To the design office,

We are a toy brand and want a buildable walking penguin for children of eight and up. The child puts it together by hand, without tools, then drives it from a phone over Bluetooth. It should waddle, turn, flap both wings and nod. We have it made under contract and plan 50,000 a year.

Built and at rest, with the wings down and the head level, it should be no taller than 350 mm, no wider than 320 mm and no deeper than 220 mm, and weigh under 1 kg. It should take a step at least every 3 s on a hard indoor floor. Each wing should swing through at least 60 degrees, and the head should tip up by at least 45. Children will pick it up by the head and twist the wings by hand. Neither may break it, and it may not fall apart when lifted.

We want half an hour of play from a charge, and a full charge within 3 hours from the adapter we already supply: 9.6 V, with a 3.5 mm barrel plug. One switch must stop everything.

It must build together with the sets we sell. Those have round holes 4.9 mm wide at 8 mm pitch, with counterbores 6.5 mm wide and 0.8 mm deep, in pieces 7.8 mm thick. It has to pass EN 71-1, sharp points included, and EN IEC 62115 for electric toys.

Our contract maker is a general toy and small-appliance factory. It has plastics, die casting, presswork, sewing, printing and painting, machined and sintered parts, electronics assembly and packing, with the usual suppliers of motors, cells and hardware close by.

Please send us a proposal.

Regards,
Product manager, construction toys

# The design

**Getting the weight onto one foot**

The waddle decides the layout. To lift a foot, the penguin must first bring its weight over the other one. To move forward, it must then turn on that foot. Two motions per leg do this: an ankle that rolls sideways and a hip that turns about the vertical. With two wings and a nodding head, that makes seven driven joints.

The alternative is a leg that steps, with a knee. One more 48 mm servo in each leg raises the figure from about 300 mm to 348, right at the limit. A bent knee would also carry about 8 N at 48 mm, or 0.38 N m, which is all that a small servo gives. I drop the knee.

The ankles stand 32 mm either side of the middle and 49.5 mm up. The soles are 60 x 112 mm and set outward, so their inner edges lie 25.5 mm from the middle. I estimate the centre of mass at 100 mm above the ankles. At 17 degrees of lean it has moved 32 x (1 - cos 17) + 100 x sin 17 = 31 mm, just inside the sole. The step goes on to 22 degrees and 40 mm, some 14 mm inside. The other ankle turns up to 45 degrees to push the body over.

My link-by-link budget is 760 g. The pieces as drawn add up to about 864 g, still to be weighed, and I use the higher figure for loads.

**One servo, seven times**

The joints need:

- Ankle: about 8.0 N stands above it. At 22 degrees the weight lies 8 mm past the axis, so holding takes 0.06 N m. Pushing over takes an estimated 0.10. If the whole weight came on one ankle while upright, it would be 8.0 x 0.032 = 0.26.
- Shoulder: a 59 g wing, even with all its mass at the tip 152 mm out, takes 0.09 N m.
- Neck: a 70 g head, with all its mass at the beak's tip 110 mm out, takes 0.08 N m.
- Hip: it turns against the floor. With friction of 0.4 at a mean arm of 40 mm, that is 8.5 x 0.4 x 0.040 = 0.14 N m, for less than a second.

One servo covers all of these. Its 12 x 10 x 15 mm brushed motor gives 2.3 mN m at the driver's 0.5 A limit. Four spur stages of 4:1 make 256:1, and at 66% efficiency the output is 0.39 N m at stall and 300 degrees/s unloaded. It can give 0.13 N m for good. Three stages, 64:1, would give only about 0.11 N m at stall.

A child who twists a wing is the harder load. Ten newtons at the tip is 1.5 N m, or 152 N on the last wheel's teeth at 10 mm radius. With a 5.9 mm face, module 0.5 and a form factor of 0.4, that is about 130 MPa, too much for glass-filled nylon, which breaks at some 110 MPa when moist. So the third wheel holds a clutch: a C-shaped acetal spring sits in two of twelve recesses. It slips at 0.14 N m there, 0.56 at the output, and tooth stress stays near 47 MPa. The angle sensor sits on the output shaft, beyond the clutch, so a slip doesn't lose the position. The clutch yields only about the shoulder's axis. Ten newtons that bend the wing forward or back put the same 1.5 N m on its slide joints, whose strength is still to be worked out.

The third wheel and the gear it drives are metal injection moulded steel. The motor pinion is brass, turned and hobbed. The second gear and the output gear are glass-filled nylon, the first gear acetal. The output shaft runs in two sintered bronze bushes, 13.6 mm apart between their middles.

**Joints that a child pushes together**

Structure goes on the customer's 8 mm grid, with split acetal pins 4.8 mm across. The faces stand 0.1 mm back from the grid, so the counterbores reach 0.9 mm below it; at 0.8 they would be only 0.7 deep. The pins' collars and lips fit the 6.2 mm of wall that this leaves in a beam. The servos need a joint that takes torque. A cross axle of the same 4.8 mm would see some 60 MPa of shear when the clutch slips, more than acetal stands. I use a slide joint instead: a plate 16 mm square and 2 mm thick, on a 10 mm pillar, runs into a T-slot. Two sprung bumps click into notches of the pillar and let go at some 20 N. In one slot of each servo, which another slot cuts into, and in both of the neck bracket's, they let go at some 12 N.

Lifted by the head, the box and legs hang on one such joint behind the box, which slides vertically. The whole robot weighs 8.5 N, so a jerk of 2 g, 17 N, still holds.

Wings and feet straddle their servos, and a neck bracket straddles the head's. One cheek takes the driven plate, the other an idler that turns on a post of the case. The hips do without a second cheek and carry each leg on the driven plate alone. With the weight at the toe, that is about 8 N x 60 mm = 0.48 N m, or 35 N on each bush.

Claws that hang on a single pin have a 4.74 mm bore that squeezes it, so they don't swing.

**Plastics at this volume**

At 50,000 robots, and 350,000 servos, nearly every structural piece is injection moulded: ABS for cases, beams and panels, acetal for pins and idlers, glass-filled nylon for drive plates. Deep walls get 0.6 degrees of draft. Drafted slide joints would rock, so plate and slot meet on narrow undrafted ribs. Claws and beak end 1.4 mm wide, too wide for the sharp-point gauge's opening of 1.02 x 1.15 mm.

**The chest box and its power**

The box is 88.4 mm square and 48 mm deep, and carries the main board and the battery. Six NiMH AA cells would weigh about 160 g and bring the robot to some 982 g. Two 1,200 mAh lithium polymer pouches weigh 42 g and give 7.4 V. All seven motors stalled draw 3.5 A, and the cells stand 6 A.

At the continuous rating each motor makes 0.4 W of heat in 12.5 ohm, which is 0.18 A. Seven draw 1.25 A, and the electronics up to 0.35 A more, so a charge lasts 45 minutes. Charging at 0.83 A takes about two hours, and the charger stops after three. It needs at least 8.4 x 0.83 / 9.6 = 0.73 A from your adapter; what is that rated for?

The battery hooks in with two tongues below, and two pins lock it above. They pull out by a fingernail at some 10 N.

A switch box on the back drives a transistor that cuts the supply to all servos.

**Leads**

Seven three-wire leads run outside the frame in four chains: box, left shoulder, neck; box, right shoulder; and on each side box, ankle, hip. No chain has more than two motors, so its lead carries 1 A against the 2 A it is rated for. The switch has its own two-pole lead, whose socket takes no servo plug. Outside leads can snag, but a child can reach and replace them. A chafed one can also short, and the pack's 5 A fuse is too coarse for a lead rated for 2 A. So each of the box's five servo outlets, the spare one too, has a resettable fuse on the main board. It holds 1.1 A, above the chain's 1 A, and trips at 1.95 A, below the lead's 2 A. In a warm box it holds less, and two stalled motors may then open it, which only stops their chain.

**Building it**

The factory builds each servo face down in its cap, solders the motor wires in the open and closes the cover with four screws. It also closes box, battery and switch box.

The child starts at the box: hip servos and spine blocks onto its back, then the shoulders between two bridges, the neck bracket, head and chest. Ankle servos and leads follow, then back, switch box, flanks, feet and wings. Once its neighbours are off, a failed servo slides out whole.

**Against the brief**

- Height: met, about 300 of 350 mm over the neck lead's loop; the head itself ends at 291.
- Width: met, 278 of 320 mm over the lowered wings.
- Depth: met, about 182 of 220 mm from beak to switch lever.
- Mass: 864 g by estimate, under 1 kg but over my own 760 g budget; to be weighed.
- A step every 3 s: planned at 2.3 s; the gait is to be tested.
- Wings and head: met, 95 degrees of swing against 60, and 60 degrees up against 45.
- Lifting and twisting: 20 N and 0.56 N m by calculation, but not shown for a wing bent forward or back; to be tested.
- Half an hour of play: 45 minutes by calculation; to be tested.
- Charge within 3 hours: about two by calculation, if your adapter gives the current; to be tested.
- One switch: met, it cuts the bus that feeds all seven motors and the logic.
- Fit with existing sets: met on beams and connectors in pitch, bore and counterbore, which is 0.9 - 0.1 = 0.8 mm deep. Beams are 8 - 2 x 0.1 = 7.8 mm thick, as yours are; the T connectors' arms are 7.9 and the angle connectors' feet 7.0, counterbored on one side only. Would those do? On drafted faces, on the inner faces of the T connectors and under the feet the depth is out by up to 0.2 mm. The short claws' single bores, and the holes in the feet that they are pinned to, are tighter, at 4.74 mm; would you accept these eight, which keep the claws from swinging?
- Phone control: the main board carries a Bluetooth controller; to be tested.
- Building without tools: met, the child's joints all slide, snap or plug.
- EN 71-1: to be tested.
- EN IEC 62115: missed until the motor fuse is sized, since a stalled servo may get too hot to touch; the rest is to be tested.

Some weak spots stay open. The servos have no brake, so the robot can sag when switched off; is that all right with you? They have no end stops either: the controller sets the limits, and the clutch is no backstop, since the motor stalls at 0.39 N m and the clutch slips only at 0.56. Before release I must work out whether a limb driven too far can pinch a finger or break a part, and add stops if so. A stalled motor makes 0.5 x 0.5 x 12.5 = 3.1 W of heat, so the resettable fuse on its board must open before the case gets too hot to touch; its size is to be found by test with the joint blocked. The battery board watches the cells one by one but doesn't balance them, so they must be bought in matched pairs. The hips' single-sided support is the joint I would test first, once its shaft's bending stress at 0.48 N m is worked out.

The model below still lacks a sized motor fuse. That holds up its release, because a child could be burnt.

design.py (build123d, millimetres) builds the pieces and their assembly, and ends with product, the parts list, where each made piece names the folder of its shop programs. Its other words: bodies: what moves as one, the first standing still; joins: how the copies of a body hold; joints: a tree, each at 0 in the pose drawn; couples: gears, screws, belts and cables; cables: drawn only; order: each copy with the way it comes from, and how far; show: about six seconds of the product at work; yearly: how many are made in a year; spec: the ratings, loads, sizes and flows of such a product; drives: what moves each axis; tools: tool points with their payload; balances: it walks, flies, swims or balances. Part 1 of 3:

FILE: design.py
"""Seven-servo penguin, clicked together from a kit of moulded beams, pins, slide joints and bus servos."""

from collections import defaultdict
from functools import cache
from math import acos, asin, atan2, cos, degrees, pi, radians, sin, sqrt, tan

from build123d import *


# Pin grid
PITCH = 8
HALF = PITCH / 2
SHY = 0.1  # every face stands this far back from its grid plane
BEAM = PITCH - 2 * SHY
BORE, COUNTERBORE, SEAT = 4.9, 6.5, 0.8 + SHY  # pin hole; SEAT is the counterbore's depth below the grid plane, 0.8 below the face
TIGHT = 4.74  # squeezes a split pin, where a piece hangs on one pin alone
CROSS_ARM = 1.9
PIN_D, PIN_LIP, PIN_COLLAR, PIN_BORE, PIN_SLIT = 4.8, 5.6, 6.2, 3.0, 1.2
LIP_RELIEF_D, LIP_RELIEF = PIN_LIP + 0.2, 0.2  # a step in the counterbore of a tight hole gives the pin's lip room to click in
THIN = HALF - SEAT  # a wall that the short end of a green pin snaps behind
CORE_HOLE = 2.6  # the small holes between the pin holes
ROOT_CORES = [(i * HALF, j * HALF) for i in (-3, -1, 1, 3) for j in (-3, -1, 1, 3)]
DRAFT, STEEP = 0.6, 1.5  # degrees, on every wall that is deeper than SHALLOW; more on bosses and in pockets
SHALLOW, LEAD_IN = 2.5, 0.3
SLOPE = tan(radians(DRAFT))

# Slide joint: a square plate on a round pillar, in a T-slot whose two sprung bumps click into notches of the pillar and let go at some 20 N
PLATE, PLATE_T, PILLAR, PILLAR_H, PILLAR_CORE = 16, 2, 10, 2, 6
SLIDE_PLAY = 0.05
FIT_RIB, FIT_RIB_AT = 0.4, 7.55  # plate and slot are drafted, but meet on narrow ribs that aren't, so that the joint sits without rocking
BUMP, BUMP_PRELOAD, NOTCH_PIN = 0.22, 0.03, 1.2  # how far the pillar presses each bump aside, passing and seated; the square pin that forms a notch
LEAF, LEAF_SLIT, LEAF_END = 1.1, 1, 8  # each bump stands in the middle of a leaf that a slit frees, and strains it by under 1.2%
CANTILEVER, CANTILEVER_L = 2, 7.5  # a leaf that is free at one end is thicker, and a pair lets go at some 12 N
NARROW, WIDE = PILLAR / 2 + SLIDE_PLAY, PLATE / 2 + SLIDE_PLAY
BLOCK, BLOCK_L, END_BLOCK_L, BLOCK_WALL, BLOCK_SLIT = 24, 12, 16, 1.3, (-4, 4, 7.4, 8.6)

# Servo, about its output axis, with the output toward +z
SERVO_NOSE, SERVO_TAIL, SERVO_SIDE, SERVO_FACE = 14, 34, 14, 18
RAIL, RAIL_HALF = 20, 11.2
SERVO_WALL = 1.2
ROOM_TAIL, ROOM_SIDE, ROOM_TOP = 25.6, SERVO_SIDE - SHY - SERVO_WALL, SERVO_FACE - SHY - SERVO_WALL
NOSE_SEAT, TAIL_SEAT = SERVO_NOSE - PLATE / 2, PLATE / 2 - SERVO_TAIL
TAIL_HOLES = HALF - SERVO_TAIL
RAIL_HOLES = [(x, z) for x in (-14, -6) for z in (7.2,)]
CASE_SCREWS = [(x, y) for x in (9.8, -22.6) for y in (10.1, -10.1)]
CASE_SCREW_SEAT = 4.5
SCREW_D, SCREW_PILOT, SCREW_CLEAR, SCREW_HEAD_ROOM = 2.2, 1.7, 2.4, 4.6
DECK = 1.6  # the frame's plate
STAGES = [(0.3, 12, 0.3), (0.3, 12, 0.3), (0.4, 9, 0.5), (0.5, 10, 0.4)]  # from the motor on: module, and the pinion's teeth and shift
STAGE, BACKLASH, ADDENDUM = 4, 0.06, 1.4  # each stage's ratio; the longest tooth, in modules, so that none runs to a point
FINE_CENTRES, COARSE_CENTRES = (module * count * (1 + STAGE) / 2 for module, count, _ in (STAGES[0], STAGES[-1]))
PIN_TURN = radians(198)  # the gear pins stand to one side, so that the motor's pinion lies clear of the second wheel
PIN_A, PIN_B = ((COARSE_CENTRES * cos(a), COARSE_CENTRES * sin(a)) for a in (PIN_TURN, PIN_TURN - 2 * asin(FINE_CENTRES / COARSE_CENTRES / 2)))
MOTOR_AT = (PIN_A[0] - sqrt(FINE_CENTRES**2 - PIN_A[1] ** 2), 0)
MOTOR_D, MOTOR_FLATS, MOTOR_L, MOTOR_SHAFT, MOTOR_TAGS, MOTOR_SEAT = 12, 10, 15, 1, 3.8, 4
PINION_Z, PINION_L, PINION_BORE, PINION_LEAD, KNURL = 1.2, 2, 1, 0.3, 1.012
GEAR_1, GEAR_2, GEAR_3 = (1.65, 1.9, 2.9, 5.55), (1.65, 3.6, 5, 8.5), (5.6, 5.6, 8.6, 15.2)  # hub, wheel, pinion, top
GEAR_HUB, SECOND_HUB, OUTPUT_WHEEL = 3, 9, (9.2, 15.1)
# Clutch in the third wheel: the spring's lobes leave their recesses at 0.14 N m, which is 0.6 N m at the plate
CLUTCH_R, CLUTCH_BITE, CLUTCH_RECESSES, CLUTCH_FLOOR, CLUTCH_SHANK = 5.65, 0.25, 12, 0.5, 3.4
SPRING_R, SPRING_WALL, SPRING_ENDS, STUD_AT, STUD = 5.3, (1.7, 1.5), 1.6, 4.45, 1.3  # its wall at the crown and at the lobes
BAR_W, BAR_T = 5, 0.6
BAR_Z = GEAR_3[2] - BAR_T
GEAR_PIN_D, GEAR_PIN_L, GEAR_PIN_Z, PIN_BOSS = 1.5, 18, -1.1, 3.8
PIN_SEAT, GEAR_BORE = GEAR_PIN_D + 0.02, GEAR_PIN_D + 0.06  # the gear pins stand in blind seats of frame and cap
RUNNING, END_FLOAT = 0.1, 0.3  # play of the output gear
TOP_BUSH, LOW_BUSH, BUSH_L, TOP_BUSH_Z = (6, 9), (4, 7), 2.5, 12.7
SHAFT_FLATS, HUB_D, HUB_Z, SHAFT_END, HORN_SCREW_Z = 4.4, 8.2, 15.5, 18.8, 20.1
SERVO_BOARD_Z, SERVO_BOARD_T, SERVO_BOARD_TAIL, SERVO_BOARD_HALF = -10.4, 1.0, 13.2, 12
SERVO_BOARD_NOTCH = (7.0, 7.3)
BOARD_POSTS, BOARD_HOLE, BOARD_PEG = [(3, 9.5), (3, -9.5)], 2, 1.8  # the shaft centres the sensor, the frame's pegs clock the board, and the cover clamps it
SIGHT_HOLE = 4  # through it the sensor's rotor is turned to the shaft's flat
POT, POT_H, POT_ROTOR, POT_SHAFT, POT_FLAT = 11, 2.4, 6, 3.5, 1.2
KEY_FLAT = POT_FLAT + 0.05  # the output shaft's flat is a light push fit in the sensor's rotor: it turns it without backlash, and still slides
IDLER_POST, IDLER_L = 7.4, 3.4
SERVO_SOCKET_X, SERVO_SOCKET_Y, MOTOR_PADS = -8, 14.3, (-11.5, 2)
WIRE_PITCH, BUS_POLES, SWITCH_POLES = 2, 3, 2
SOCKET_W, SWITCH_SOCKET_W, SOCKET_D, SOCKET_H = 7.9, 5.9, 7.6, 4.8  # JST S3B-PH-K and S2B-PH-K
PLUG_H, PLUG_IN, PLUG_OUT, PLUG_FLANGE = 3.2, 4.85, 2, (4.5, 0.8)  # JST PHR-3 and PHR-2; a fingernail hooks behind the flange
WIRE_D, MOTOR_WIRE_D, CELL_WIRE_D = 1.1, 0.6, 1.2  # AWG 26, 30 and 24

# Axes
LEG_X, LEG_Y, ANKLE_Z = 32, 10, 49.5
HIP_Z = ANKLE_Z + SERVO_TAIL + SERVO_FACE
SHOULDER_X, SHOULDER_Z, WING_ANGLE = 42, 213, 16
BRIDGE_H, NECK_DROP = 10, 28
NECK_Z = SHOULDER_Z + RAIL + BRIDGE_H + NECK_DROP

# Brackets and covers, about the servo's axis
OFFSET, DROP = 23, ANKLE_Z - PITCH - HALF  # from the axis to the middle of the bracket's sole
CHEEK, CHEEK_HEAD, CHEEK_STEP, BRACKET_BASE, BRACKET_FLOOR = 24, 12, 10.5, 31.5, 29.2
COVER_PINS = [(17, -18), (17 + PITCH, -18)]
COVER_BACK, COVER_FACE = 7.3, 9
COVER_OUTLINE = [(-11.5, 11), (-11.5, -11.5), (7.5, -30.5), (35.5, -30.5), (35.5, -15), (9.5, 11)]
COVER_LINES = [[(-12, -10), (-3.2, -10), (7.8, -21), (7.8, -31)], [(14, -31), (16.5, -26), (29, -26), (31.5, -31)], [(13, 8.5), (13, 1), (28.5, -14.5), (36, -14.5)]]
GROOVE, GROOVE_DEEP = 0.5, 0.3
NECK_HALF, NECK_BASE, NECK_TOP, NECK_CAP, NECK_DIMPLES = 14, 3, 11.5, 31.5, (0.7, 2.3)
BRIDGE_L, BRIDGE_W, BRIDGE_T = 60, 28, 2.6
BRIDGE_PLATES = SHOULDER_X + TAIL_SEAT

# Feet, about the middle of the ankle block
FOOT_W, FOOT_TOE, FOOT_HEEL, FOOT_STEP = 60, 61, 51, 2.6
BLOCK_PINS = [(-8, -16), (8, -16), (-16, 16), (16, 16)]
SIDE_CLAWS, MID_CLAW = [(-16, -48), (16, -48)], [(0, -24), (0, -32)]
SPARE_HOLES = [(-16, -24), (-8, -24), (8, -24), (16, -24), (-8, -32), (8, -32), (0, -40), (0, -48)]
FOOT_NOTCHES = [(26.5, -42, 90), (26.5, 33, 90), (12.5, -57.5, 0), (15, 47.5, 0)]
CLAW_L, LONG_CLAW_L, CLAW_RING, CLAW_TEETH = 22, 64, 29, range(35, 52, 2)
TIP = 1.4  # too blunt to enter the sharp-point gauge of EN 71-1

# Curved panels: x along them, y from the spine, z outward
CROWN, SKIN = 15.7, 1.2
WING_W, WING_LONG, WING_SHORT, WING_SEAM = 24, 128, 112, 72
WING_BOSSES, WING_HOLES, WING_LUG = (12, 60, 84), (36, 44, 52, 60, 68, 92, 100, 108), (60, 68)
FLANK_W, FLANK_LONG, FLANK_SHORT = 40, 82, 60
FLANK_BOSSES, FLANK_HOLES, FLANK_RIBS = (12,), (20, 28, 52, 60), (36,)
FLANK_X, FLANK_Y, FLANK_TOP = 60, -6, 156

# Control box, about the middle of its seam, with the belly toward +z
BOX, BOX_FRONT, BOX_REAR, BOX_WALL, BOX_R = 88.4, 31.5, 16.5, 1.4, 2.5
BOX_Y, BOX_Z = LEG_Y - RAIL - BOX_REAR, 136
BOX_SIDE = 44
BOX_ROWS = [(40, 32), (8, 0), (-24, -32, -40)]
BOX_COLUMNS = (BOX_FRONT - HALF, BOX_FRONT - HALF - PITCH)
BOX_DIAMONDS, DIAMOND_DEEP = [(y - HALF, sum(BOX_COLUMNS) / 2) for rows in BOX_ROWS for y in rows[:-1]], 6  # pockets between those holes
FACE_SLOT_X, FACE_SLOTS, FACE_SLOT = 35.7, (35, 3.5, -28.5), (3, 13)
LAMP_AT, LAMP_D, LAMP_HEAD, PIPE_D, PIPE_GRIP = (-32.5, 22), 4.2, 0.6, 3, 3
BAY_W, BAY_END, BAY_FLOOR, BAY_WALL = 51.4, -32.2, 7.5, 1.3
BOX_SCREWS = [(x, y) for x in (16, -16) for y in (34, -18)]
SPINE_X, SPINE_Z = 32, 168
SPINE_PLATES, HIP_PLATES = [(x, SPINE_Z - BOX_Z) for x in (-SPINE_X, 0, SPINE_X)], [(s * (LEG_X - NOSE_SEAT), HIP_Z - BOX_Z) for s in (1, -1)]
BOX_RIB, SPINE_RIBS, HIP_RIBS = 1.2, (27, 3.5), (4.4, 7)  # behind those plates: width; span and height; half distance and height
BOX_MOUTH = BOX / 2  # sockets end flush with the wall, and their plugs stand out of it
BOX_SOCKETS = [(33, BOX_MOUTH, 0), (-33, BOX_MOUTH, 0), (-BOX_MOUTH, -7, 90), (-BOX_MOUTH, 4, 90), (-BOX_MOUTH, 15, 90), (BOX_MOUTH, -7, -90)]
TOP_PORTS, SIDE_PORTS, SWITCH_FEED = {1: 0, -1: 1}, {1: 5, -1: 2}, 4  # which of them feeds each side's shoulder and leg, and the switch
JACK_X, JACK_Y, JACK_W, JACK_H, JACK_L = 0.4 - BOX / 2, -29, 6.4, 6.5, 11.5
MAIN_BOARD, MAIN_BOARD_T = 84.4, 1.0
LOCK_X, LOCK_Z, LOCK_D, LOCK_HOLE, LOCK_LIP, LOCK_LUG, LOCK_WALL = 8, 3.4, 3.5, 3.6, 4.2, 1.6, 3.2
BLADES, BLADE_Y, BLADE_L, BLADE_T, BLADE_TOP, BLADE_BODY = (4, 0, -4), -26, 5, 0.8, 12.5, 13  # battery terminals: plus, thermistor, minus
BATTERY_PLAY, BATTERY_LID, BATTERY_WALL = 0.35, 1.3, 1.2
BATTERY_Z = BAY_FLOOR + 0.15
BATTERY_SEAM = BATTERY_Z + BATTERY_LID
TONGUE_X, TONGUE_W = 16, 7
CELL_L, CELL_W, CELL_T, CELL_Y = 51.5, 34, 6, 14  # pouch cell 603450
CELL_LEADS, CELL_PADS = ((12, 4), (-4, -12)), 5.4  # plus and minus of each cell
NTC_AT, NTC, NTC_LEADS = (8, -6), (3.6, 6, 0.5), (8.9, 7.1)  # the thermistor on the upper cell
CRADLE, CRADLE_PLAY, FOAM = 1.2, 0.25, (20, 30)  # ribs round the cells' corners, and the pad on them
CASE_BOSSES, CASE_BOSS_Z = [(x, y) for x in (21, -21) for y in (33, -9)], BATTERY_Z + 3.3
PACK_BOARD, PACK_BOARD_Y, PACK_BOARD_Z, PACK_BOARD_T, PACK_SCREW_X = (44, 15), -21.5, BATTERY_SEAM + 6, 1.0, 18

# Switch box, with its lid toward +z
SWITCH_BOX, SWITCH_WALL, SWITCH_BOARD, SWITCH_BOARD_T = (32, 40), 1.6, (28, 26), 1.0
SWITCH_BOARD_Y, SWITCH_SCREW_X, SWITCH_Y, SWITCH_EARS = -5, 10, 2, [(12, 16), (-12, 16)]
SWITCH_MOUTH_Y = SHY - SWITCH_BOX[1] / 2
SWITCH_L, SWITCH_W, SWITCH_H, SWITCH_LEVER, SWITCH_TRAVEL = 8.6, 4.4, 4.5, 5, 2

# Back and tail
BACK_Y = LEG_Y - RAIL + 4 * BLOCK_L + END_BLOCK_L
BACK_X, BACK_Z, BACK_WEB = (24, 64), (68, 196), 1.0
BACK_TOP_PINS, BACK_LOW_PINS = [(28, 192), (60, 192)], [(28, 72), (36, 72)]
BACK_SPINE_PINS, BACK_FLANK_PIN = [(SPINE_X, SPINE_Z), (SPINE_X + PITCH, SPINE_Z)], (48, FLANK_TOP + HALF)
BACK_SPARE = [(60, 184), (60, 80)]
TAIL_Z, TAIL_L, TAIL_W, TAIL_CUT = 80, 88, 24, (15, 13)
TAIL_SPINE_HOLES, TAIL_FACE_HOLES = (-32, -24, 24, 32), [(x, y) for x in (12, 20) for y in (-8, 8)]

CUT, KEEP = Mode.SUBTRACT, Mode.INTERSECT
STANDING = (Align.CENTER, Align.CENTER, Align.MIN)
X, Y, Z = Vector(1, 0, 0), Vector(0, 1, 0), Vector(0, 0, 1)


# Sketches and features that many pieces share


def at(origin, z=Z, x=None):
    """The place whose z axis, and x axis if given, point these ways."""
    return Plane(origin, x_dir=x or (Y if abs(Vector(z).X) > 0.5 else X), z_dir=z).location


def level(z):
    return Plane.XY.offset(z)


def across_x(x):
    """A plane drawn in y and z; it faces +x."""
    return Plane.YZ.offset(x)


def across_y(y):
    """A plane drawn in x and z; it faces -y."""
    return Plane.XZ.offset(-y)


def polygon(corners):
    """Adds a face to the open sketch, its corners taken counterclockwise."""
    area = sum(a[0] * b[1] - a[1] * b[0] for a, b in zip(corners, corners[1:] + corners[:1]))
    Polygon(*(corners if area > 0 else corners[::-1]), align=None)


def outline(plane, corners, radius=0):
    with BuildSketch(plane) as sketch:
        polygon(corners)
        if radius:
            fillet(sketch.vertices(), radius)
    return sketch.sketch


def rect(plane, u0, u1, v0, v1, radius=0):
    return outline(plane, [(u0, v0), (u1, v0), (u1, v1), (u0, v1)], radius)


def discs(plane, d, *centres):
    with BuildSketch(plane) as sketch:
        with Locations(*(centres or [(0, 0)])):
            Circle(d / 2)
    return sketch.sketch


def obround(plane, a, b, width=BEAM):
    with BuildSketch(plane) as sketch:
        SlotArc(Edge.make_line(a, b), width)
    return sketch.sketch


def pull(sketch, up=0, down=0, mode=Mode.ADD, draft=None):
    """Extrudes a sketch to either side of its plane, with draft where the wall is deep."""
    for face in sketch.faces():
        for start, depth in ((face, up), (-face, down)):
            if depth:
                extrude(start, amount=depth, taper=draft or (DRAFT if depth > SHALLOW else 0), mode=mode)


def pulled(sketch, up=0, down=0, draft=None):
    """The same as a solid of its own: a pocket, and the steel that forms it."""
    with BuildPart() as body:
        pull(sketch, up, down, draft=draft)
    return body.part


def turned(profile):
    """A body of revolution about z, from (radius, z) corners."""
    with BuildPart() as body:
        with BuildSketch(Plane.XZ):
            polygon(profile)
        revolve(axis=Axis.Z)
    return body.part


@cache
def pin_hole(bore=BORE):
    """A through hole about the origin, counterbored at both ends and narrowest where the core pins meet."""
    r, floor = COUNTERBORE / 2, HALF - SEAT
    upper = [(bore / 2 + SLOPE * floor, floor), (r - 0.03, floor), (r, HALF + 0.05), (0, HALF + 0.05)]
    return turned([*[(x, -z) for x, z in upper[::-1]], (bore / 2, 0), *upper])


@cache
def socket_hole(depth, bore=BORE):
    """A pin hole that goes down from z = 0, counterbored at its mouth only."""
    r = COUNTERBORE / 2
    return turned([(0, 0.3), (r, 0.3), (r - 0.04, -SEAT), (bore / 2 + SLOPE * depth, -SEAT), (bore / 2, -depth), (0, -depth)])


def seat(d, depth, lead=LEAD_IN):
    """A plain hole that goes down from z = 0, with a lead-in."""
    return turned([(0, 0), (d / 2 + lead, 0), (d / 2, -lead), (d / 2, -depth), (0, -depth)])


def cross(plane, span, arm, centre=(0, 0)):
    with BuildSketch(plane) as sketch:
        with Locations(centre):
            Rectangle(span, arm)
            Rectangle(arm, span)
    return sketch.sketch


def drafted_plan(half_x, half_y, radius):
    """A rounded outline for a slab that is drawn along y, and so is widest at y = 0."""
    end = half_x - SLOPE * half_y
    with BuildSketch() as plan:
        polygon([(half_x, 0), (end, half_y), (-end, half_y), (-half_x, 0), (-end, -half_y), (end, -half_y)])
        fillet([v for v in plan.vertices() if abs(v.Y) > 1], radius)
    return plan.sketch


def notches(z, turns=(0, 90, 180, 270)):
    """Where the bumps of a T-slot bite into the pillar."""
    apex = PILLAR / 2 - BUMP - SLIDE_PLAY + BUMP_PRELOAD
    with BuildSketch(level(z)) as diamonds:
        with Locations(*[Rot(0, 0, turn) * Pos(apex + NOTCH_PIN / sqrt(2), 0) for turn in turns]):
            Rectangle(NOTCH_PIN, NOTCH_PIN, rotation=45)
    return diamonds.sketch


def notch_pins(top=PILLAR_H + PLATE_T):
    """The two notches that lie across the mould's pull are formed through the plate."""
    return extrude(notches(0, (0, 180)), amount=top, mode=Mode.PRIVATE).solids()


def fit_ribs(y, play=0, outside=False, forked=False):
    """The section of the ribs at a plate's edges: the part inside the plate's exact size, or for a slot the part outside it.
    A fork's two joints steady one another, and need only the ribs that take the torque."""
    with BuildSketch(across_y(y)) as ribs, Locations((0, PILLAR_H + PLATE_T / 2)):
        Rectangle(PLATE + 2, FIT_RIB)
        if not forked:
            with Locations((FIT_RIB_AT, 0), (-FIT_RIB_AT, 0)):
                Rectangle(FIT_RIB, PLATE_T + 2)
        Rectangle(PLATE + 2 * play, PLATE_T + 2 * play, mode=CUT if outside else KEEP)
    return ribs.sketch


@cache
def slide_plate(cored=True, forked=False):
    """The male half of the slide joint, standing on z = 0 and drafted along y."""
    half, top = PLATE / 2, PILLAR_H + PLATE_T
    with BuildPart() as male:
        extrude(discs(level(-0.5), PILLAR), amount=PILLAR_H + 0.8)
        extrude(notches(0, (90, 270)), amount=top, mode=CUT)
        pull(rect(across_y(0), -half, half, PILLAR_H, top), half, half)
        extrude(fit_ribs(0, forked=forked), amount=half - 0.2, both=True)
        if cored:
            pull(discs(level(top), PILLAR_CORE), 0, top - 0.2, CUT)
            add(notch_pins(), mode=CUT)
    return male.part


@cache
def slot_neck(mouth):
    """The narrow part of a T-slot, with a lead-in and two bumps."""
    tip, foot = PILLAR / 2 - BUMP, BUMP + 2 * SLIDE_PLAY  # flanks at 45 degrees
    side = [(NARROW, -WIDE), (NARROW, -foot), (tip, -SLIDE_PLAY), (tip, SLIDE_PLAY), (NARROW, foot), (NARROW + SLOPE * mouth, mouth - 1.6), (NARROW + 0.6, mouth)]
    with BuildPart() as neck:
        with BuildSketch(level(-0.5)) as plan:
            polygon(side + [(-x, y) for x, y in side[::-1]])
            fillet(plan.vertices().group_by(Axis.Y)[0], 2)
        extrude(amount=PILLAR_H + 0.7)
    return neck.part


@cache
def slide_slot(mouth, drawn_along=True, forked=False):
    """The female half, cut from z = 0 inward and open toward +y. Its core leaves along the slot, or to both sides."""
    low, high = PILLAR_H - SLIDE_PLAY, PILLAR_H + PLATE_T + SLIDE_PLAY
    with BuildPart() as slot:
        if drawn_along:
            more, flare = SLOPE * (mouth + WIDE + 1), LEAD_IN + 0.1
            pull(rect(across_y(mouth), -WIDE - more, WIDE + more, low - more, high + more), mouth + WIDE)
            extrude(fit_ribs(mouth, SLIDE_PLAY, True, forked), amount=mouth + WIDE, mode=CUT)
            pull(rect(across_y(mouth), -WIDE - flare, WIDE + flare, low - flare, high + flare), mouth - WIDE, draft=degrees(atan2(flare, mouth - WIDE)))
        else:
            more = SLOPE * WIDE
            pull(rect(across_x(0), -WIDE - more, mouth + more, low - more, high + more), WIDE, WIDE)
        add(slot_neck(mouth))
    return slot.part


@cache
def leaf_slits(end=LEAF_END, leaf=LEAF, z0=-0.5, z1=PILLAR_H + 0.2):
    """The slit behind each bump of a T-slot."""
    r = LEAF_SLIT / 2
    x = NARROW + leaf + r
    with BuildPart() as slits:
        for s in (1, -1):
            extrude(obround(level(z0), (s * x, r - LEAF_END), (s * x, end - r), LEAF_SLIT), amount=z1 - z0, dir=Z)
    return slits.solids()


def sprung_slot(mouth):
    return [slide_slot(mouth), *leaf_slits()]


# Beams, connectors and pins


@cache
def make_beam(holes):
    reach = (holes - 1) * HALF
    with BuildPart() as beam:
        pull(obround(Plane.XY, (-reach, 0), (reach, 0)), BEAM / 2, BEAM / 2)
        with GridLocations(PITCH, PITCH, holes, 1):
            add(pin_hole(), mode=CUT)
    return beam.part


def make_beam_3():
    return make_beam(3)


def make_beam_5():
    return make_beam(5)


def make_beam_9():
    return make_beam(9)


def make_beam_11():
    return make_beam(11)


def make_beam_16():
    return make_beam(16)


def make_cross_connector():
    """Two holes along z, then two along y."""
    with BuildPart() as connector:
        pull(obround(Plane.XY, (0, 0), (4 * PITCH, 0)), BEAM / 2, BEAM / 2)
        with BuildSketch(across_y(0)):
            SlotArc(Edge.make_line((-PITCH, 0), (3 * PITCH, 0)), BEAM)
        extrude(amount=PITCH, both=True, mode=KEEP)
        with Locations((0, 0), (PITCH, 0), at((2 * PITCH, 0, 0), Y), at((3 * PITCH, 0, 0), Y)):
            add(pin_hole(), mode=CUT)
    return connector.part


def make_quarter():
    """Three by five holes closed by an arc: a quarter of the bow tie, or a cheek of the beak."""
    long, high, r, band = 4 * PITCH, 2 * PITCH, BEAM / 2, 3.4
    centre, sweep = (long, -3 * PITCH), 5 * PITCH
    tip = (-r * long / sweep, r * 3 * PITCH / sweep)
    with BuildPart() as quarter:
        with BuildSketch(mode=Mode.PRIVATE) as rim:
            with BuildLine():
                Line((0, -r), (long, -r))
                RadiusArc((long, -r), (long + r, 0), -r)
                Line((long + r, 0), (long + r, high))
                RadiusArc((long + r, high), (long, high + r), -r)
                RadiusArc((long, high + r), tip, -sweep - r)
                RadiusArc(tip, (0, -r), -r)
            make_face()
        pull(rim.sketch, r, r, draft=1)
        with BuildSketch(level(r), mode=Mode.PRIVATE) as window:
            with Locations(centre):
                Circle(sweep + r - band)
            add(rect(Plane.XY, 0, long - r, r, 3 * PITCH), mode=KEEP)
            fillet(window.vertices(), 0.5)
        crosses = [(0, 0), (long, 0), (long, high)]
        for opening in [window.sketch, *(cross(level(r), BORE + 0.1, CROSS_ARM + 0.1, c) for c in crosses)]:
            pull(opening, 0, r, CUT)
            pull(Pos(0, 0, -BEAM) * opening, r, 0, CUT)
        with Locations((PITCH, 0), (2 * PITCH, 0), (3 * PITCH, 0), (long, PITCH)):
            add(pin_hole(), mode=CUT)
        with BuildSketch(level(r)):  # one face has a groove along the arc, and pockets between the holes
            SlotArc(Edge.make_circle(sweep + r - band / 2, Plane(Pos(centre)), 96, 137), 1.4)
            with Locations(*[(k * PITCH, s * 2.3) for k in (1.5, 2.5) for s in (1, -1)]):
                Circle(0.7)
            with Locations(Pos(0.45 * PITCH, 0), Pos(3.55 * PITCH, 0), *[Location((long, k * PITCH), 90) for k in (0.45, 1.55)]):
                with Locations(*[Location((0, s * 2.4), -s * 90) for s in (1, -1)]):
                    RegularPolygon(1.1, 3)
        extrude(amount=-SHALLOW, taper=STEEP, mode=CUT)
        with BuildSketch(level(-r)):  # the other has three slots
            for angles in ((96, 101), (106, 126), (131, 137)):
                SlotArc(Edge.make_circle(sweep + r - band / 2, Plane(Pos(centre)), *angles), 1.4)
        extrude(amount=SHALLOW, taper=STEEP, mode=CUT)
    return quarter.part


def make_chest_beam():
    """Two by two holes, one row running on by two more."""
    r = BEAM / 2
    with BuildPart() as beam:
        pull(outline(Plane.XY, [(-r, -r), (PITCH + r, -r), (PITCH + r, 3 * PITCH + r), (PITCH - r, 3 * PITCH + r), (PITCH - r, PITCH + r), (-r, PITCH + r)], r - 0.2), r, r)
        with Locations((0, 0), (0, PITCH), *[(PITCH, k * PITCH) for k in range(4)]):
            add(pin_hole(), mode=CUT)
    return beam.part


def make_chest_plate():
    with BuildPart() as plate:
        pull(rect(Plane.XY, SHY - 3 * PITCH, 3 * PITCH - SHY, SHY - PITCH, PITCH - SHY, BEAM / 2), BEAM / 2, BEAM / 2)
        with GridLocations(PITCH, PITCH, 6, 2):
            add(pin_hole(), mode=CUT)
    return plate.part


def make_root_plate():
    """Five by five holes round a slide plate: the face, a wing's root or an ankle block."""
    half = 2.5 * PITCH - SHY
    grid = [(i * PITCH, j * PITCH, -HALF) for i in range(-2, 3) for j in range(-2, 3)]
    with BuildPart() as plate:
        pull(rect(across_y(0), -half - 1, half + 1, SHY - PITCH, -SHY), half + 1, half + 1)
        extrude(drafted_plan(half, half, BEAM / 2), amount=-PITCH, mode=KEEP)
        with Locations(*[g for g in grid if max(abs(g[0]), abs(g[1])) > PITCH]):
            add(pin_hole(), mode=CUT)
        with Locations(*[at((x, y, -PITCH), -Z) for x, y, _ in grid if max(abs(x), abs(y)) <= PITCH]):
            add(socket_hole(6.2), mode=CUT)
        pull(discs(level(-PITCH), CORE_HOLE, *ROOT_CORES), PITCH - 1.2, 0, CUT)
        add(slide_plate())
    return plate.part


def make_t_connector():
    """A five-hole beam under z = 0 and a three-hole stub across it above."""
    with BuildPart() as connector:
        pull(obround(Plane.XY, (-PITCH, 0), (3 * PITCH, 0)), 0, PITCH - SHY)
        pull(obround(Plane.XY, (0, 0), (0, 2 * PITCH)), PITCH - SHY)
        pull(discs(level(-PITCH), PIN_LIP + 0.25), PITCH + SEAT, 0, CUT)
        with Locations((0, 0, PITCH)):
            add(socket_hole(PITCH - SEAT), mode=CUT)
        with Locations(*[(k * PITCH, 0, -HALF) for k in (-1, 1, 2, 3)], *[(0, k * PITCH, HALF) for k in (1, 2)]):
            add(pin_hole(), mode=CUT)
    return connector.part


def mirrored(piece):
    with BuildPart() as other:
        add(mirror(piece, Plane.XZ, mode=Mode.PRIVATE))
    return other.part


def make_t_connector_mirrored():
    return mirrored(make_t_connector())


def make_angle_connector():
    """Ties a flank to the back: two holes along x in the long leg, one along y in the foot."""
    r, reach = BEAM / 2, 3.5 * PITCH
    with BuildPart() as angle:
        pull(outline(Plane.XY, [(-r, -r), (r, -r), (r, reach - SHY), (-PITCH - r, reach - SHY), (-PITCH - r, reach - PITCH + SEAT), (-r, reach - PITCH + SEAT)], 0.8), r, r)
        with Locations(at((0, 0, 0), X), at((0, PITCH, 0), X)):
            add(pin_hole(), mode=CUT)
        with Locations(at((-PITCH, reach, 0), Y)):
            add(socket_hole(PITCH - 0.6), mode=CUT)
        with Locations((0, 2 * PITCH), (0, 3 * PITCH)):
            add(pin_hole(), mode=CUT)
    return angle.part


def pin_end(length, way=1):
    """The outline of a pin from its lip to its tip. The lip is ramped both ways, so that a child can push the pin in and pull it out again."""
    tip = length - 0.05
    return [(r, way * z) for r, z in [(PIN_D / 2, length - SEAT), (PIN_LIP / 2 + 0.07, length - SEAT + 0.35), (PIN_D / 2 - 0.05, tip), (PIN_BORE / 2 + SLOPE * length, tip)]]


def slit(root, tip, shank=PIN_D, lip=PIN_LIP, lip_length=SEAT):
    """Splits a pin's end, and trims its lip to an oval that the closing legs take through the hole."""
    with Locations((0, 0, (root + tip) / 2)):
        Box(PIN_SLIT, PITCH, abs(tip - root), mode=CUT)
    with BuildSketch(level(tip), mode=Mode.PRIVATE) as beside:
        Circle(HALF)
        SlotOverall(lip, shank, mode=CUT)
    extrude(beside.sketch, amount=lip_length + 0.1, dir=(0, 0, root - tip), mode=CUT)


def collar(z0):
    return [(PIN_D / 2, z0), (PIN_COLLAR / 2, z0), (PIN_COLLAR / 2, SEAT - 0.05), (PIN_D / 2, SEAT - 0.05)]


def make_pin():
    with BuildPart() as pin:
        add(turned([(PIN_BORE / 2, 0), *pin_end(PITCH, -1)[::-1], *collar(0.05 - SEAT), *pin_end(PITCH)]))
        slit(2, PITCH)
        slit(-2, -PITCH)
    return pin.part


def make_short_pin():
    with BuildPart() as pin:
        add(turned([(PIN_BORE / 2, 0), *pin_end(HALF, -1)[::-1], *collar(-0.05), *pin_end(PITCH)]))
        slit(2.4, PITCH)
        slit(1.4, -HALF)
    return pin.part


def make_long_pin():
    """Its long end holds two beams, with a lip for each on the same pair of legs."""
    bead = [*pin_end(PITCH)[:2], (PIN_D / 2, PITCH)]
    with BuildPart() as pin:
        add(turned([(PIN_BORE / 2, 0), *pin_end(PITCH, -1)[::-1], *collar(0.05 - SEAT), *bead, *pin_end(2 * PITCH)]))
        slit(3, 2 * PITCH)
        slit(3, PITCH + 0.1, lip_length=1)
        flare = [(-PIN_SLIT / 2, 3), (PIN_SLIT / 2, 3), (PIN_SLIT, 2 * PITCH), (-PIN_SLIT, 2 * PITCH)]  # the tips stay apart while the first lip passes
        extrude(outline(across_y(0), flare), amount=HALF, both=True, mode=CUT)
        slit(-2, -PITCH)
    return pin.part


def make_axle_pin():
    """A pin on one side of the collar, a cross axle on the other."""
    with BuildPart() as pin:
        add(turned([(0, 0), (PIN_COLLAR / 2, 0), *collar(0)[2:], *pin_end(PITCH), (PIN_BORE / 2, 1.2), (0, 1.2)]))
        slit(2, PITCH)
        extrude(cross(Plane.XY, PIN_D, CROSS_ARM - 0.1), amount=SHY - PITCH)
        chamfer(pin.faces().sort_by(Axis.Z)[0].edges(), 0.3)
    return pin.part


def make_eye():
    cap = [(0, -4.4), (2.1, -4.4), (2.4, -4.1), (2.4, -2.4), (3.4, -2.4), (3.8, -2), (3.8, 0.05), (PIN_D / 2, 0.05)]
    with BuildPart() as eye:
        add(turned([*cap, *pin_end(PITCH), (PIN_BORE / 2 - 0.05, -3), (0, -3)]))
        slit(2, PITCH)
    return eye.part


# Claws


def tooth_section(x, half, high):
    """A pointed arch on a flat base, across the claw."""
    with BuildSketch(across_x(x)) as arch:
        with BuildLine():
            ThreePointArc((half, 0), (0.72 * half, 0.58 * high), (0, high))
            ThreePointArc((0, high), (-0.72 * half, 0.58 * high), (-half, 0))
            Line((-half, 0), (half, 0))
        make_face()
    return arch.sketch


def make_claw():
    rows = [(1.5, 3.3, 7.6), (6, 3.5, 7), (12, 2.8, 5.2), (18, 1.5, 2.8), (CLAW_L, TIP / 2, TIP)]  # x, half width, height
    with BuildPart() as claw:
        pull(discs(Plane.XY, BEAM), BEAM)
        loft([tooth_section(*row) for row in rows])
        with Locations((0, 0, BEAM / 2)):
            add(pin_hole(TIGHT), mode=CUT)
        pull(discs(level(BEAM + SHY - SEAT), LIP_RELIEF_D), 0, LIP_RELIEF, CUT)
    return claw.part


def claw_teeth():
    """Grooves across the flat of the long claw's blade."""
    return [extrude(outline(across_y(HALF), [(x - 0.7, 0), (x + 0.7, 0), (x, 0.4)]), amount=PITCH, mode=Mode.PRIVATE) for x in CLAW_TEETH]


def make_long_claw():
    """Two pin holes, a neck, a cross ring and a blade: the middle toe, or a point of the beak."""
    r = BEAM / 2
    rows = [(CLAW_RING + 1.5, 2.7, 7.6), (38, 2.8, 7.4), (47, 2.3, 5.9), (56, 1.5, 3.6), (LONG_CLAW_L, TIP / 2, TIP)]
    with BuildPart() as claw:
        pull(obround(level(r), (0, 0), (PITCH, 0)), r, r)
        pull(rect(level(r), PITCH, CLAW_RING - 1, -2, 2), 3, r)
        loft([tooth_section(*row) for row in rows])
        add(claw_teeth(), mode=CUT)
        with Locations(at((CLAW_RING, 0, r + 0.05), Y)):
            Cylinder(r, BEAM)
            Cylinder(BORE / 2 + 0.3, BEAM, mode=CUT)
        with Locations((0, 0, r), (PITCH, 0, r)):
            add(pin_hole(), mode=CUT)
    return claw.part


def make_foot_plate():
    half = FOOT_W / 2
    with BuildPart() as foot:
        extrude(rect(Plane.XY, -half, half, -FOOT_TOE, FOOT_HEEL, 5), amount=FOOT_STEP)
        chamfer(foot.faces().sort_by(Axis.Z)[0].edges(), 0.5)
        pull(rect(level(FOOT_STEP), 1.2 - half, half - 1.2, 1.2 - FOOT_TOE, FOOT_HEEL - 1.2, 4), HALF - SHY - FOOT_STEP)
        with Locations(*[Location((s * x, y, HALF), turn) for x, y, turn in FOOT_NOTCHES for s in (1, -1)]):
            Box(5, 5, 2 * (HALF - FOOT_STEP), mode=CUT)
        with BuildSketch():  # a ribbed sole under heel and ankle
            with Locations((0, 12.5)), GridLocations(16, 16, 3, 4):
                Rectangle(14.8, 14.8)
            with Locations((-17.7, -36), (17.7, -36)):
                Rectangle(11.4, 14.8)
            with Locations(*BLOCK_PINS, *SPARE_HOLES):
                Circle(HALF + 0.4, mode=CUT)
        extrude(amount=2.5, mode=CUT)
        with Locations(*[at((x, y, 0), -Z) for x, y in BLOCK_PINS + MID_CLAW + SPARE_HOLES]):
            add(socket_hole(HALF), mode=CUT)
        with Locations(*[at((x, y, 0), -Z) for x, y in SIDE_CLAWS]):
            add(socket_hole(HALF, TIGHT), mode=CUT)
        pull(discs(level(SEAT), LIP_RELIEF_D, *SIDE_CLAWS), LIP_RELIEF, 0, CUT)
        with Locations(*[(x, y, HALF) for x, y in SPARE_HOLES]):
            Cylinder(COUNTERBORE / 2, 2 * SEAT, mode=CUT)
    return foot.part


# Brackets, covers and slide blocks


def cheek_slots():
    return [at((0, s * SERVO_FACE, 0), s * Y, -s * X) for s in (1, -1)]


def cheek_pockets(s):
    """Reliefs in a cheek's outer face, behind the cover."""
    face, inward = across_y(s * CHEEK), lambda depth: (depth, 0) if s > 0 else (0, depth)
    with BuildSketch(face) as shallow:
        polygon([(CHEEK_STEP + 1.2, 2.5), (CHEEK_STEP + 1.2, -29.4), (OFFSET + 8, -29.4), (OFFSET + 8, -17)])
        add(obround(Plane.XY, COVER_PINS[0], (OFFSET + PITCH, COVER_PINS[1][1]), PITCH + 0.4), mode=CUT)
    deep = [outline(face, [(-8.5, -9.8), (9.2, -28.6), (9.2, -9.8)], 1), rect(face, 1.1 - CHEEK_HEAD, -WIDE - 1.3, -8, 8, 0.5)]
    notch = rect(face, -CHEEK_HEAD - 1, 1.4 - CHEEK_HEAD, -2.5, 2.5)
    return [*[pulled(pocket, *inward(4.4), STEEP) for pocket in deep], pulled(shallow.sketch, *inward(1.8)), pulled(notch, *inward(1.9))]


def cheek_window(s, start):
    """Through it the mould forms the neck behind the slot's bumps."""
    half = NARROW + LEAF + LEAF_SLIT / 2
    return extrude(rect(across_y(s * start), -half, half, -WIDE, 0), amount=-s * (CHEEK + 1 - start), mode=Mode.PRIVATE)


def make_offset_bracket():
    """Straddles a servo whose axis is y; both cheeks slide over its plate or idler, and the sole takes a slide plate."""
    h, near, far = CHEEK_HEAD, OFFSET - 14, OFFSET + 14
    profile = [(-h, h - 0.3), (-h, -9), (near, -BRACKET_BASE + 0.1), (CHEEK_STEP, -BRACKET_BASE), (far, -BRACKET_BASE + 0.3), (far, -16), (CHEEK_STEP - 1, h)]
    with BuildPart() as bracket:
        with BuildSketch(across_y(0)) as side:
            polygon(profile)
            fillet(side.vertices().group_by(Axis.X)[0], 4)
            fillet(side.vertices().sort_by(Axis.Y)[-1], 3)
            fillet(side.vertices().group_by(Axis.X)[-1], 1.5)
        extrude(amount=CHEEK - SHY, both=True)
        pull(rect(across_x(CHEEK_STEP), -BLOCK / 2, BLOCK / 2, SHY - DROP, 1 - BRACKET_BASE), BLOCK + 0.5)
        for end, gap in ((-h - 1, SERVO_FACE + SHY), (far + 1, CHEEK - THIN + 0.05)):
            depth = abs(end - CHEEK_STEP)
            mouth = rect(across_x(end), -gap - SLOPE * depth, gap + SLOPE * depth, -BRACKET_FLOOR - SLOPE * depth, h + 2)
            pull(mouth, *((depth, 0) if end < 0 else (0, depth)), CUT)
        pull(rect(across_x(CHEEK_STEP), -10, 10, -1 - BRACKET_FLOOR, 1.6 - BRACKET_FLOOR), BLOCK)  # raised pad
        for x in (OFFSET - 8.5, OFFSET + 1):
            pull(rect(level(1.7 - BRACKET_FLOOR), x, x + 7, -8, 8, 0.6), 0, 4.5, CUT)
        with Locations(at((OFFSET, 0, -DROP), Z, -Y)):
            add(sprung_slot(BLOCK / 2 + 0.5), mode=CUT)
        with Locations(*cheek_slots()):
            add([slide_slot(h + 0.5), *leaf_slits(z1=PITCH)], mode=CUT)
        for s in (1, -1):
            with Locations(*[at((x, s * CHEEK, z), Y) for x, z in COVER_PINS]):
                Cylinder(BORE / 2, PITCH, mode=CUT)
            add([*cheek_pockets(s), cheek_window(s, CHEEK - HALF + 1)], mode=CUT)
    return bracket.part


def make_cover():
    """The angular cover, with its boss on z = 0."""
    with BuildPart() as cover:
        with BuildSketch(level(COVER_BACK)) as plate:
            polygon(COVER_OUTLINE)
            corners = plate.vertices()
            fillet(corners.sort_by_distance(COVER_OUTLINE[0])[0], 6)
            fillet([corners.sort_by_distance(c)[0] for c in COVER_OUTLINE[1:]], 2)
        extrude(amount=COVER_FACE - COVER_BACK)
        chamfer(cover.faces().sort_by(Axis.Z)[-1].edges(), 0.6)
        pull(obround(level(COVER_BACK), *COVER_PINS), 0, COVER_BACK - SHY)
        pull(obround(level(COVER_BACK), *COVER_PINS, 11.5), 0, 0.8)
        extrude(obround(level(COVER_FACE), *COVER_PINS, 9.4), amount=PITCH - SHY - COVER_FACE, taper=35, mode=CUT)
        with Locations(*[(x, y, HALF) for x, y in COVER_PINS]):
            add(pin_hole(), mode=CUT)
        for line in COVER_LINES:
            with BuildSketch(level(COVER_FACE)):
                with BuildLine():
                    Polyline(*line)
                    offset(amount=GROOVE / 2, kind=Kind.INTERSECTION)
                make_face()
            extrude(amount=-GROOVE_DEEP, mode=CUT)
    return cover.part


def make_cover_mirrored():
    return mirrored(make_cover())


def neck_slots():
    return [at((s * SERVO_FACE, 0, 0), s * X, s * Z) for s in (1, -1)]


def bump_windows():
    """From behind a T-slot of the neck, the mould reaches through these to the back of each bump, and past it to free its leaf."""
    start, inner, free = across_y(-NECK_HALF - 1), NARROW + CANTILEVER, 0.9
    windows = [pulled(rect(start, s * (NARROW - 0.8), s * (inner + LEAF_SLIT + 0.4), -0.6, PILLAR_H + 0.2), 0, NECK_HALF + 1 - free) for s in (1, -1)]
    return windows + [pulled(rect(across_y(-free - 0.1), s * inner, s * (inner + LEAF_SLIT + 0.2), -0.4, PILLAR_H + 0.05), 0, CANTILEVER_L + free) for s in (1, -1)]


def make_neck_bracket():
    """A fork about the x axis: the right cheek's cap takes the servo's plate, the left cheek its idler; together they hold the head with some 25 N."""
    floor, inner, cap = NECK_BASE - NECK_DROP, SERVO_FACE + PILLAR_H + 0.3, BLOCK / 2
    fork = [(-CHEEK, 0), (-CHEEK, floor), (NECK_BASE - CHEEK, SHY - NECK_DROP), (CHEEK - NECK_BASE, SHY - NECK_DROP), (CHEEK, floor), (CHEEK, NECK_TOP), (inner, NECK_TOP), (inner, floor), (-inner, floor), (-inner, 0)]
    low_row = [(y, -2 * PITCH) for y in (-PITCH, 0, PITCH)]
    mid_row = [(y, 0) for y in (-PITCH, 0, PITCH)]
    with BuildPart() as bracket:
        pull(outline(across_y(0), fork, 0.6), NECK_HALF, NECK_HALF)
        with BuildSketch(across_x(0)):
            with Locations((0, NECK_TOP - 25)):
                RectangleRounded(2 * NECK_HALF, 50.4, 3.5)
        extrude(amount=CHEEK, both=True, mode=KEEP)
        pull(rect(across_y(0), -NECK_CAP, -SERVO_FACE - SHY, -cap, cap, 1.5), cap, cap)
        pull(rect(across_y(0), SERVO_FACE + SHY, inner + 1, -10.5, 10.5), cap, cap - 1.5)
        with Locations(*neck_slots()):
            add([slide_slot(NECK_HALF + 0.5, forked=True), *bump_windows()], mode=CUT)
        with BuildSketch(across_y(-cap), mode=Mode.PRIVATE) as pocket:  # with two ribs
            add(rect(Plane.XY, 1.8 - NECK_CAP, -CHEEK - 0.2, 2 - cap, cap - 2, 0.6))
            with Locations((1.8 - NECK_CAP, 4.5), (1.8 - NECK_CAP, -4.5)):
                Rectangle(4, 1, mode=CUT)
        pull(pocket.sketch, 0, 2 * cap - 1.8, CUT)
        extrude(discs(across_x(-NECK_CAP), COUNTERBORE - 0.5, *mid_row), amount=2.5, mode=CUT)
        pull(discs(across_x(-CHEEK), COUNTERBORE - 0.5, *low_row), NECK_DIMPLES[1], 0, CUT)
        pull(discs(across_x(CHEEK), COUNTERBORE - 0.5, *low_row), 0, NECK_DIMPLES[1], CUT)
        pull(discs(across_x(CHEEK), COUNTERBORE - 0.5, *mid_row, (0, PITCH - 0.4), (0, -PITCH)), 0, NECK_DIMPLES[0], CUT)
        with Locations(at((0, 0, -NECK_DROP), -Z)):
            add(slide_plate())
    return bracket.part


def bridge_pockets():
    """Three pockets between two ribs, open to the floor of the T-slot."""
    top = BRIDGE_H - PILLAR_H - PLATE_T + 0.3
    return [pulled(rect(across_y(BLOCK / 2 + 0.1), x0, x1, BRIDGE_T, top), BLOCK / 2 + WIDE) for x0, x1 in ((-6.9, -4.5), (-3.5, 3.5), (4.5, 6.9))]


def bridge_relief():
    """Thins the slab from below, beside its two plates."""
    with BuildSketch() as relief:
        RectangleRounded(BRIDGE_L - 3, BRIDGE_W - 3, 4.5)
        with Locations((BRIDGE_PLATES, 0), (-BRIDGE_PLATES, 0)):
            Rectangle(PLATE + 1, BRIDGE_W, mode=CUT)
    return pulled(relief.sketch, BRIDGE_T - 1.2)

def make_bridge():
    """Joins both shoulder servos by two slide plates under z = 0, and has a T-slot on top."""
    half = BLOCK / 2
    with BuildPart() as bridge:
        pull(rect(across_y(0), -BRIDGE_L / 2 - 1, BRIDGE_L / 2 + 1, SHY, BRIDGE_T), BRIDGE_W / 2, BRIDGE_W / 2)
        extrude(drafted_plan(BRIDGE_L / 2, BRIDGE_W / 2, 6), amount=BRIDGE_H, mode=KEEP)
        pull(rect(across_y(0), -half, half, 1, BRIDGE_H - SHY, 0.8), half, half)
        add(bridge_pockets(), mode=CUT)
        add(bridge_relief(), mode=CUT)
        with Locations(at((0, 0, BRIDGE_H), -Z, -X)):
            add(sprung_slot(half + 0.5), mode=CUT)
        with Locations(*[at((s * BRIDGE_PLATES, 0, 0), -Z) for s in (1, -1)]):
            add(slide_plate(forked=True))
    return bridge.part


def block_pockets():
    """Core a slide block behind its T-slot, and down both sides of the slot."""
    end, x, top = across_y(-BLOCK / 2), BLOCK / 2 - BLOCK_WALL, BLOCK_L - BLOCK_WALL
    legs = [pulled(rect(end, s * (WIDE + 1.1), s * x, BLOCK_WALL, top), 0, BLOCK / 2) for s in (1, -1)]
    return [pulled(rect(end, -x, x, 5.4, top), 0, BLOCK - BLOCK_WALL), *legs]


def make_slide_block():
    half = BLOCK / 2
    with BuildPart() as block:
        pull(rect(across_y(0), -half, half, SHY, BLOCK_L - SHY, 1), half, half)
        add(sprung_slot(half + 0.5), mode=CUT)
        with Locations((0, 0, BLOCK_L)):
            add(slide_plate())
        add(block_pockets(), mode=CUT)
        extrude(rect(across_x(0), *BLOCK_SLIT), amount=half, both=True, mode=CUT)
        extrude(discs(across_y(half), BORE, (0, BLOCK_L - 3.9)), amount=2, mode=CUT)
    return block.part


def make_end_block():
    """A T-slot in front and nine pin holes behind."""
    half = BLOCK / 2
    with BuildPart() as block:
        pull(rect(across_y(0), -half, half, SHY, END_BLOCK_L - SHY, 1), half, half)
        add(sprung_slot(half + 0.5), mode=CUT)
        for s in (1, -1):
            for x0, x1 in ((-half - 1, -4.8), (-3.2, 3.2), (4.8, half + 1)):  # room for the pins' lips
                pull(rect(across_y(s * half), x0, x1, 5.6, END_BLOCK_L - PITCH + SEAT + 0.1), *((half, 0) if s > 0 else (0, half)), CUT)
        with Locations((0, 0, END_BLOCK_L)), GridLocations(PITCH, PITCH, 3, 3):
            add(socket_hole(PITCH), mode=CUT)
    return block.part


def make_corner_block():
    """A T-slot in front, open downward, and a slide plate on top for the lower bridge."""
    half, top, deep = BLOCK / 2, SHOULDER_Z - RAIL - BRIDGE_H - SPINE_Z, RAIL - LEG_Y
    with BuildPart() as block:
        pull(rect(across_x(0), SHY - deep, deep + 2, -half, top - SHY, 1), half, half)
        for s in (1, -1):
            pull(rect(across_x(s * half), 5.7 - deep, deep + 0.5, 1.5 - half, top - 1.6, 1), *((0, half - 0.7) if s > 0 else (half - 0.7, 0)), CUT)
        with Locations(at((0, -deep, 0), Y, X)):
            add(sprung_slot(half + 0.5), mode=CUT)
        with Locations(at((0, 0, top), Z, Y)):
            add(slide_plate())
    return block.part


# Panels


def dome(x, width, inset, spine, foot):
    """A curved panel's section, that far under its outer face: from y = spine to the thin edge, down to z = foot."""
    r, run, rise = BEAM / 2, width - PITCH, CROWN - HALF
    sweep = (run**2 + rise**2 - r**2) / (2 * (rise - r))
    lean = run / (sweep - r)
    joint = (width - HALF + (r - inset) * lean, HALF + (r - inset) * sqrt(1 - lean**2))
    top, edge = CROWN - inset, width - SHY - inset
    with BuildSketch(across_x(x)) as section:
        with BuildLine():
            start = [(edge, HALF), (edge, foot)] if foot < HALF else [(edge, HALF)]
            Polyline(*start, (spine - (SLOPE * (top - foot) if inset else 0), foot), (spine, top), (HALF, top))
            RadiusArc((HALF, top), joint, sweep - inset)
            RadiusArc(joint, (edge, HALF), r - inset)
        make_face()
        if not inset:
            fillet(section.vertices().sort_by_distance((spine, top))[0], 1.2)
    return section.sketch


def curved_panel(width, long, short, bosses, holes, lug=(), seam=None, ribs=()):
    end, row, edge = PITCH - SEAT, PITCH + HALF, width - HALF
    with BuildPart() as panel:
        extrude(dome(SHY, width, 0, SHY, HALF), amount=long)
        extrude(dome(0, width, SKIN, THIN, 0), amount=long + 1, mode=CUT)
        extrude(outline(across_y(-1), [(0, 0), (long + 1, 0), (long + 1, 13), (long - 3, 13), (long - 10, PITCH + SHY), (0, PITCH + SHY)]), amount=-1 - THIN, mode=CUT)
        with BuildPart() as block:  # the end block, with pin holes along the panel
            extrude(dome(SHY, width, SKIN / 2, 1, HALF), amount=PITCH)
            extrude(obround(across_x(SHY), (HALF, HALF), (edge, HALF)), amount=PITCH)
            extrude(rect(across_x(SHY), SHY, 2, HALF, PITCH + 1), amount=PITCH)
            extrude(outline(across_y(-1), [(end - 0.05, 0), (2 * PITCH, 0), (2 * PITCH, CROWN), (end + 0.15, CROWN)]), amount=-width - 2, mode=CUT)
        with Locations(*[at((0, y, HALF), -X) for y in range(int(HALF), width - PITCH, PITCH)]):
            add(socket_hole(end + 0.1), mode=CUT)
        with Locations(at((0, edge, HALF), -X)):
            add(socket_hole(end - 1.2), mode=CUT)
        pull(discs(across_x(0), BORE, (HALF + 0.2, row - 0.3)), end - 1.2, 0, CUT)
        pull(outline(across_x(0), [(PITCH, PITCH + 0.3), (0.68 * width, PITCH + 0.3), (PITCH, CROWN - 1.6)], 0.6), end - 1.2, 0, CUT)
        with BuildPart() as bead:  # along the thin edge
            pull(rect(level(PITCH), end - 1, short - 1, width - 2.5, width), 0, HALF, draft=STEEP)
            extrude(dome(0, width, SKIN / 2, 1, 0), amount=long, mode=KEEP)
        for x in ribs:
            with BuildPart() as rib:  # takes a knock on the free corner to the spine, and clears the hip servo
                pull(outline(level(CROWN), [(x + s * w, y) for s in (1, -1) for w, y in [(1.7, 1), (1.7, HALF), (0.85, row), (0.85, width)][::s]]), 0, CROWN - HALF)
                extrude(dome(0, width, SKIN / 2, 1, 0), amount=long, mode=KEEP)
                extrude(outline(across_x(x), [(0, 0), (edge, 0), (edge - 3.5, 6.3), (PITCH, 6.3), (THIN - 0.5, PITCH + 0.3), (0, PITCH + 0.3)]), amount=2, both=True, mode=CUT)
        for x in bosses:
            with BuildPart() as cup:
                pull(discs(level(CROWN), PITCH + 3.8, (x, edge)), 0, CROWN - PITCH + SKIN, draft=STEEP)
                extrude(dome(0, width, SKIN / 2, 1, 0), amount=long, mode=KEEP)
            pull(discs(level(HALF), BEAM + 0.6, (x, edge)), BEAM / 2, BEAM / 2, draft=STEEP)
            pull(discs(level(CROWN), PITCH + 1, (x, edge)), 0, CROWN - PITCH + SHY, CUT, STEEP)
            with Locations((x, edge, HALF)):
                add(pin_hole(), mode=CUT)
        if lug:
            extrude(outline(across_x(lug[0] - HALF), [(SHY, SHY), (THIN - 0.2, SHY), (THIN - 0.1, PITCH + 1), (SHY, PITCH + 1)]), amount=lug[-1] - lug[0] + PITCH)
            for x, s in ((lug[0] - HALF, 1), (lug[-1] + HALF, -1)):
                extrude(outline(across_y(0), [(x, 0), (x + 2 * s, 0), (x, PITCH + SHY)]), amount=-THIN, mode=CUT)
        extrude(discs(across_y(0), BORE, *[(x, row) for x in holes], *[(x, HALF) for x in lug]), amount=-THIN, mode=CUT)
        extrude(discs(across_y(THIN), PIN_LIP + 0.2, *[(x, row) for x in holes]), amount=-1, mode=CUT)
        extrude(outline(level(-1), [(long - 1.5, -1), (long, 2), (long, 5), (short, width), (short, width + 1), (long + 2, width + 1), (long + 2, -1)]), amount=CROWN + 2, taper=0, mode=CUT)
        if seam:
            with BuildPart(mode=CUT) as groove:
                extrude(rect(across_x(seam - GROOVE / 2), 2, width, HALF + 1, CROWN + 1), amount=GROOVE)
                extrude(dome(seam - 1, width, GROOVE_DEEP, 0, 0), amount=2, mode=CUT)
    return panel.part


@cache
def make_wing_panel():
    return curved_panel(WING_W, WING_LONG, WING_SHORT, WING_BOSSES, WING_HOLES, WING_LUG, WING_SEAM)


def make_wing_panel_mirrored():
    return mirrored(make_wing_panel())


@cache
def make_flank_panel():
    return curved_panel(FLANK_W, FLANK_LONG, FLANK_SHORT, FLANK_BOSSES, FLANK_HOLES, ribs=FLANK_RIBS)


def make_flank_panel_mirrored():
    return mirrored(make_flank_panel())


def make_back_panel():
    """A thin web in a rim, the same from both sides."""
    (x0, x1), (y0, y1), half = BACK_X, BACK_Z, (THIN - SHY) / 2
    holes = BACK_TOP_PINS + BACK_LOW_PINS + BACK_SPINE_PINS + [BACK_FLANK_PIN] + BACK_SPARE
    with BuildPart() as panel:
        pull(rect(Plane.XY, x0 + SHY, x1 - SHY, y0 + SHY, y1 - SHY, BEAM / 2), half, half)
        for z in (BACK_WEB / 2, -half):
            with BuildSketch(level(z)):
                add(rect(Plane.XY, x0 + 2, x1 - 2, y0 + 2, y1 - 2, 2))
                with Locations(*holes):
                    Circle(HALF + 0.5, mode=CUT)
            extrude(amount=half - BACK_WEB / 2, mode=CUT)
        extrude(discs(Plane.XY, BORE, *holes), amount=THIN, both=True, mode=CUT)
    return panel.part


def make_tail_panel():
    """A plate with cut corners, and a spine under it that is pinned to the red strip."""
    half, (dx, dy) = TAIL_L / 2, TAIL_CUT
    x0, x1 = HALF + SHY, TAIL_W - SHY
    with BuildPart() as tail:
        pull(outline(level(SHY), [(x0, -half), (x1 - dx, -half), (x1, dy - half), (x1, half - dy), (x1 - dx, half), (x0, half)], 0.8), THIN - SHY)
        pull(rect(level(SHY), x0, HALF + THIN, -half + 1, half - 1), 0, PITCH)
        for s in (1, -1):
            pull(outline(level(THIN), [(x0 + 4.5, s * 13), (x1 - 2, s * 13), (x1 - 2, s * (half - dy - 1)), (x0 + 4.5, s * (half - 2.5))], 0.8), 0, 1.5, CUT)
        extrude(discs(Plane.XY, BORE, *TAIL_FACE_HOLES), amount=HALF, mode=CUT)
        extrude(discs(across_x(HALF), BORE, *[(y, -HALF) for y in TAIL_SPINE_HOLES]), amount=HALF, mode=CUT)
    return tail.part


# Servo


def servo_slots():
    """The T-slot in the tail and the two on either side: place, length, and the leaves' end and thickness.
    The tail's slot opens through one of the others, whose leaves so are cantilevers."""
    slots = [(at((-SERVO_TAIL, 0, 0), X, -Z), RAIL + 0.5, (LEAF_END, LEAF))]
    for seat_x, way in ((NOSE_SEAT, -1), (TAIL_SEAT, 1)):
        for s in (1, -1):
            leaves = (PILLAR / 2, CANTILEVER) if s == way == 1 else (LEAF_END - 1.2, LEAF)
            slots.append((at((seat_x, s * RAIL, 0), -s * Y, way * s * Z), PLATE / 2 + 0.5, leaves))
    return slots


def lip_room():
    """Open at the tail, under the three pin holes."""
    return pulled(rect(across_x(-SERVO_TAIL), -12.3, 12.3, 9.4, SERVO_FACE - THIN + 0.1), 7.1)
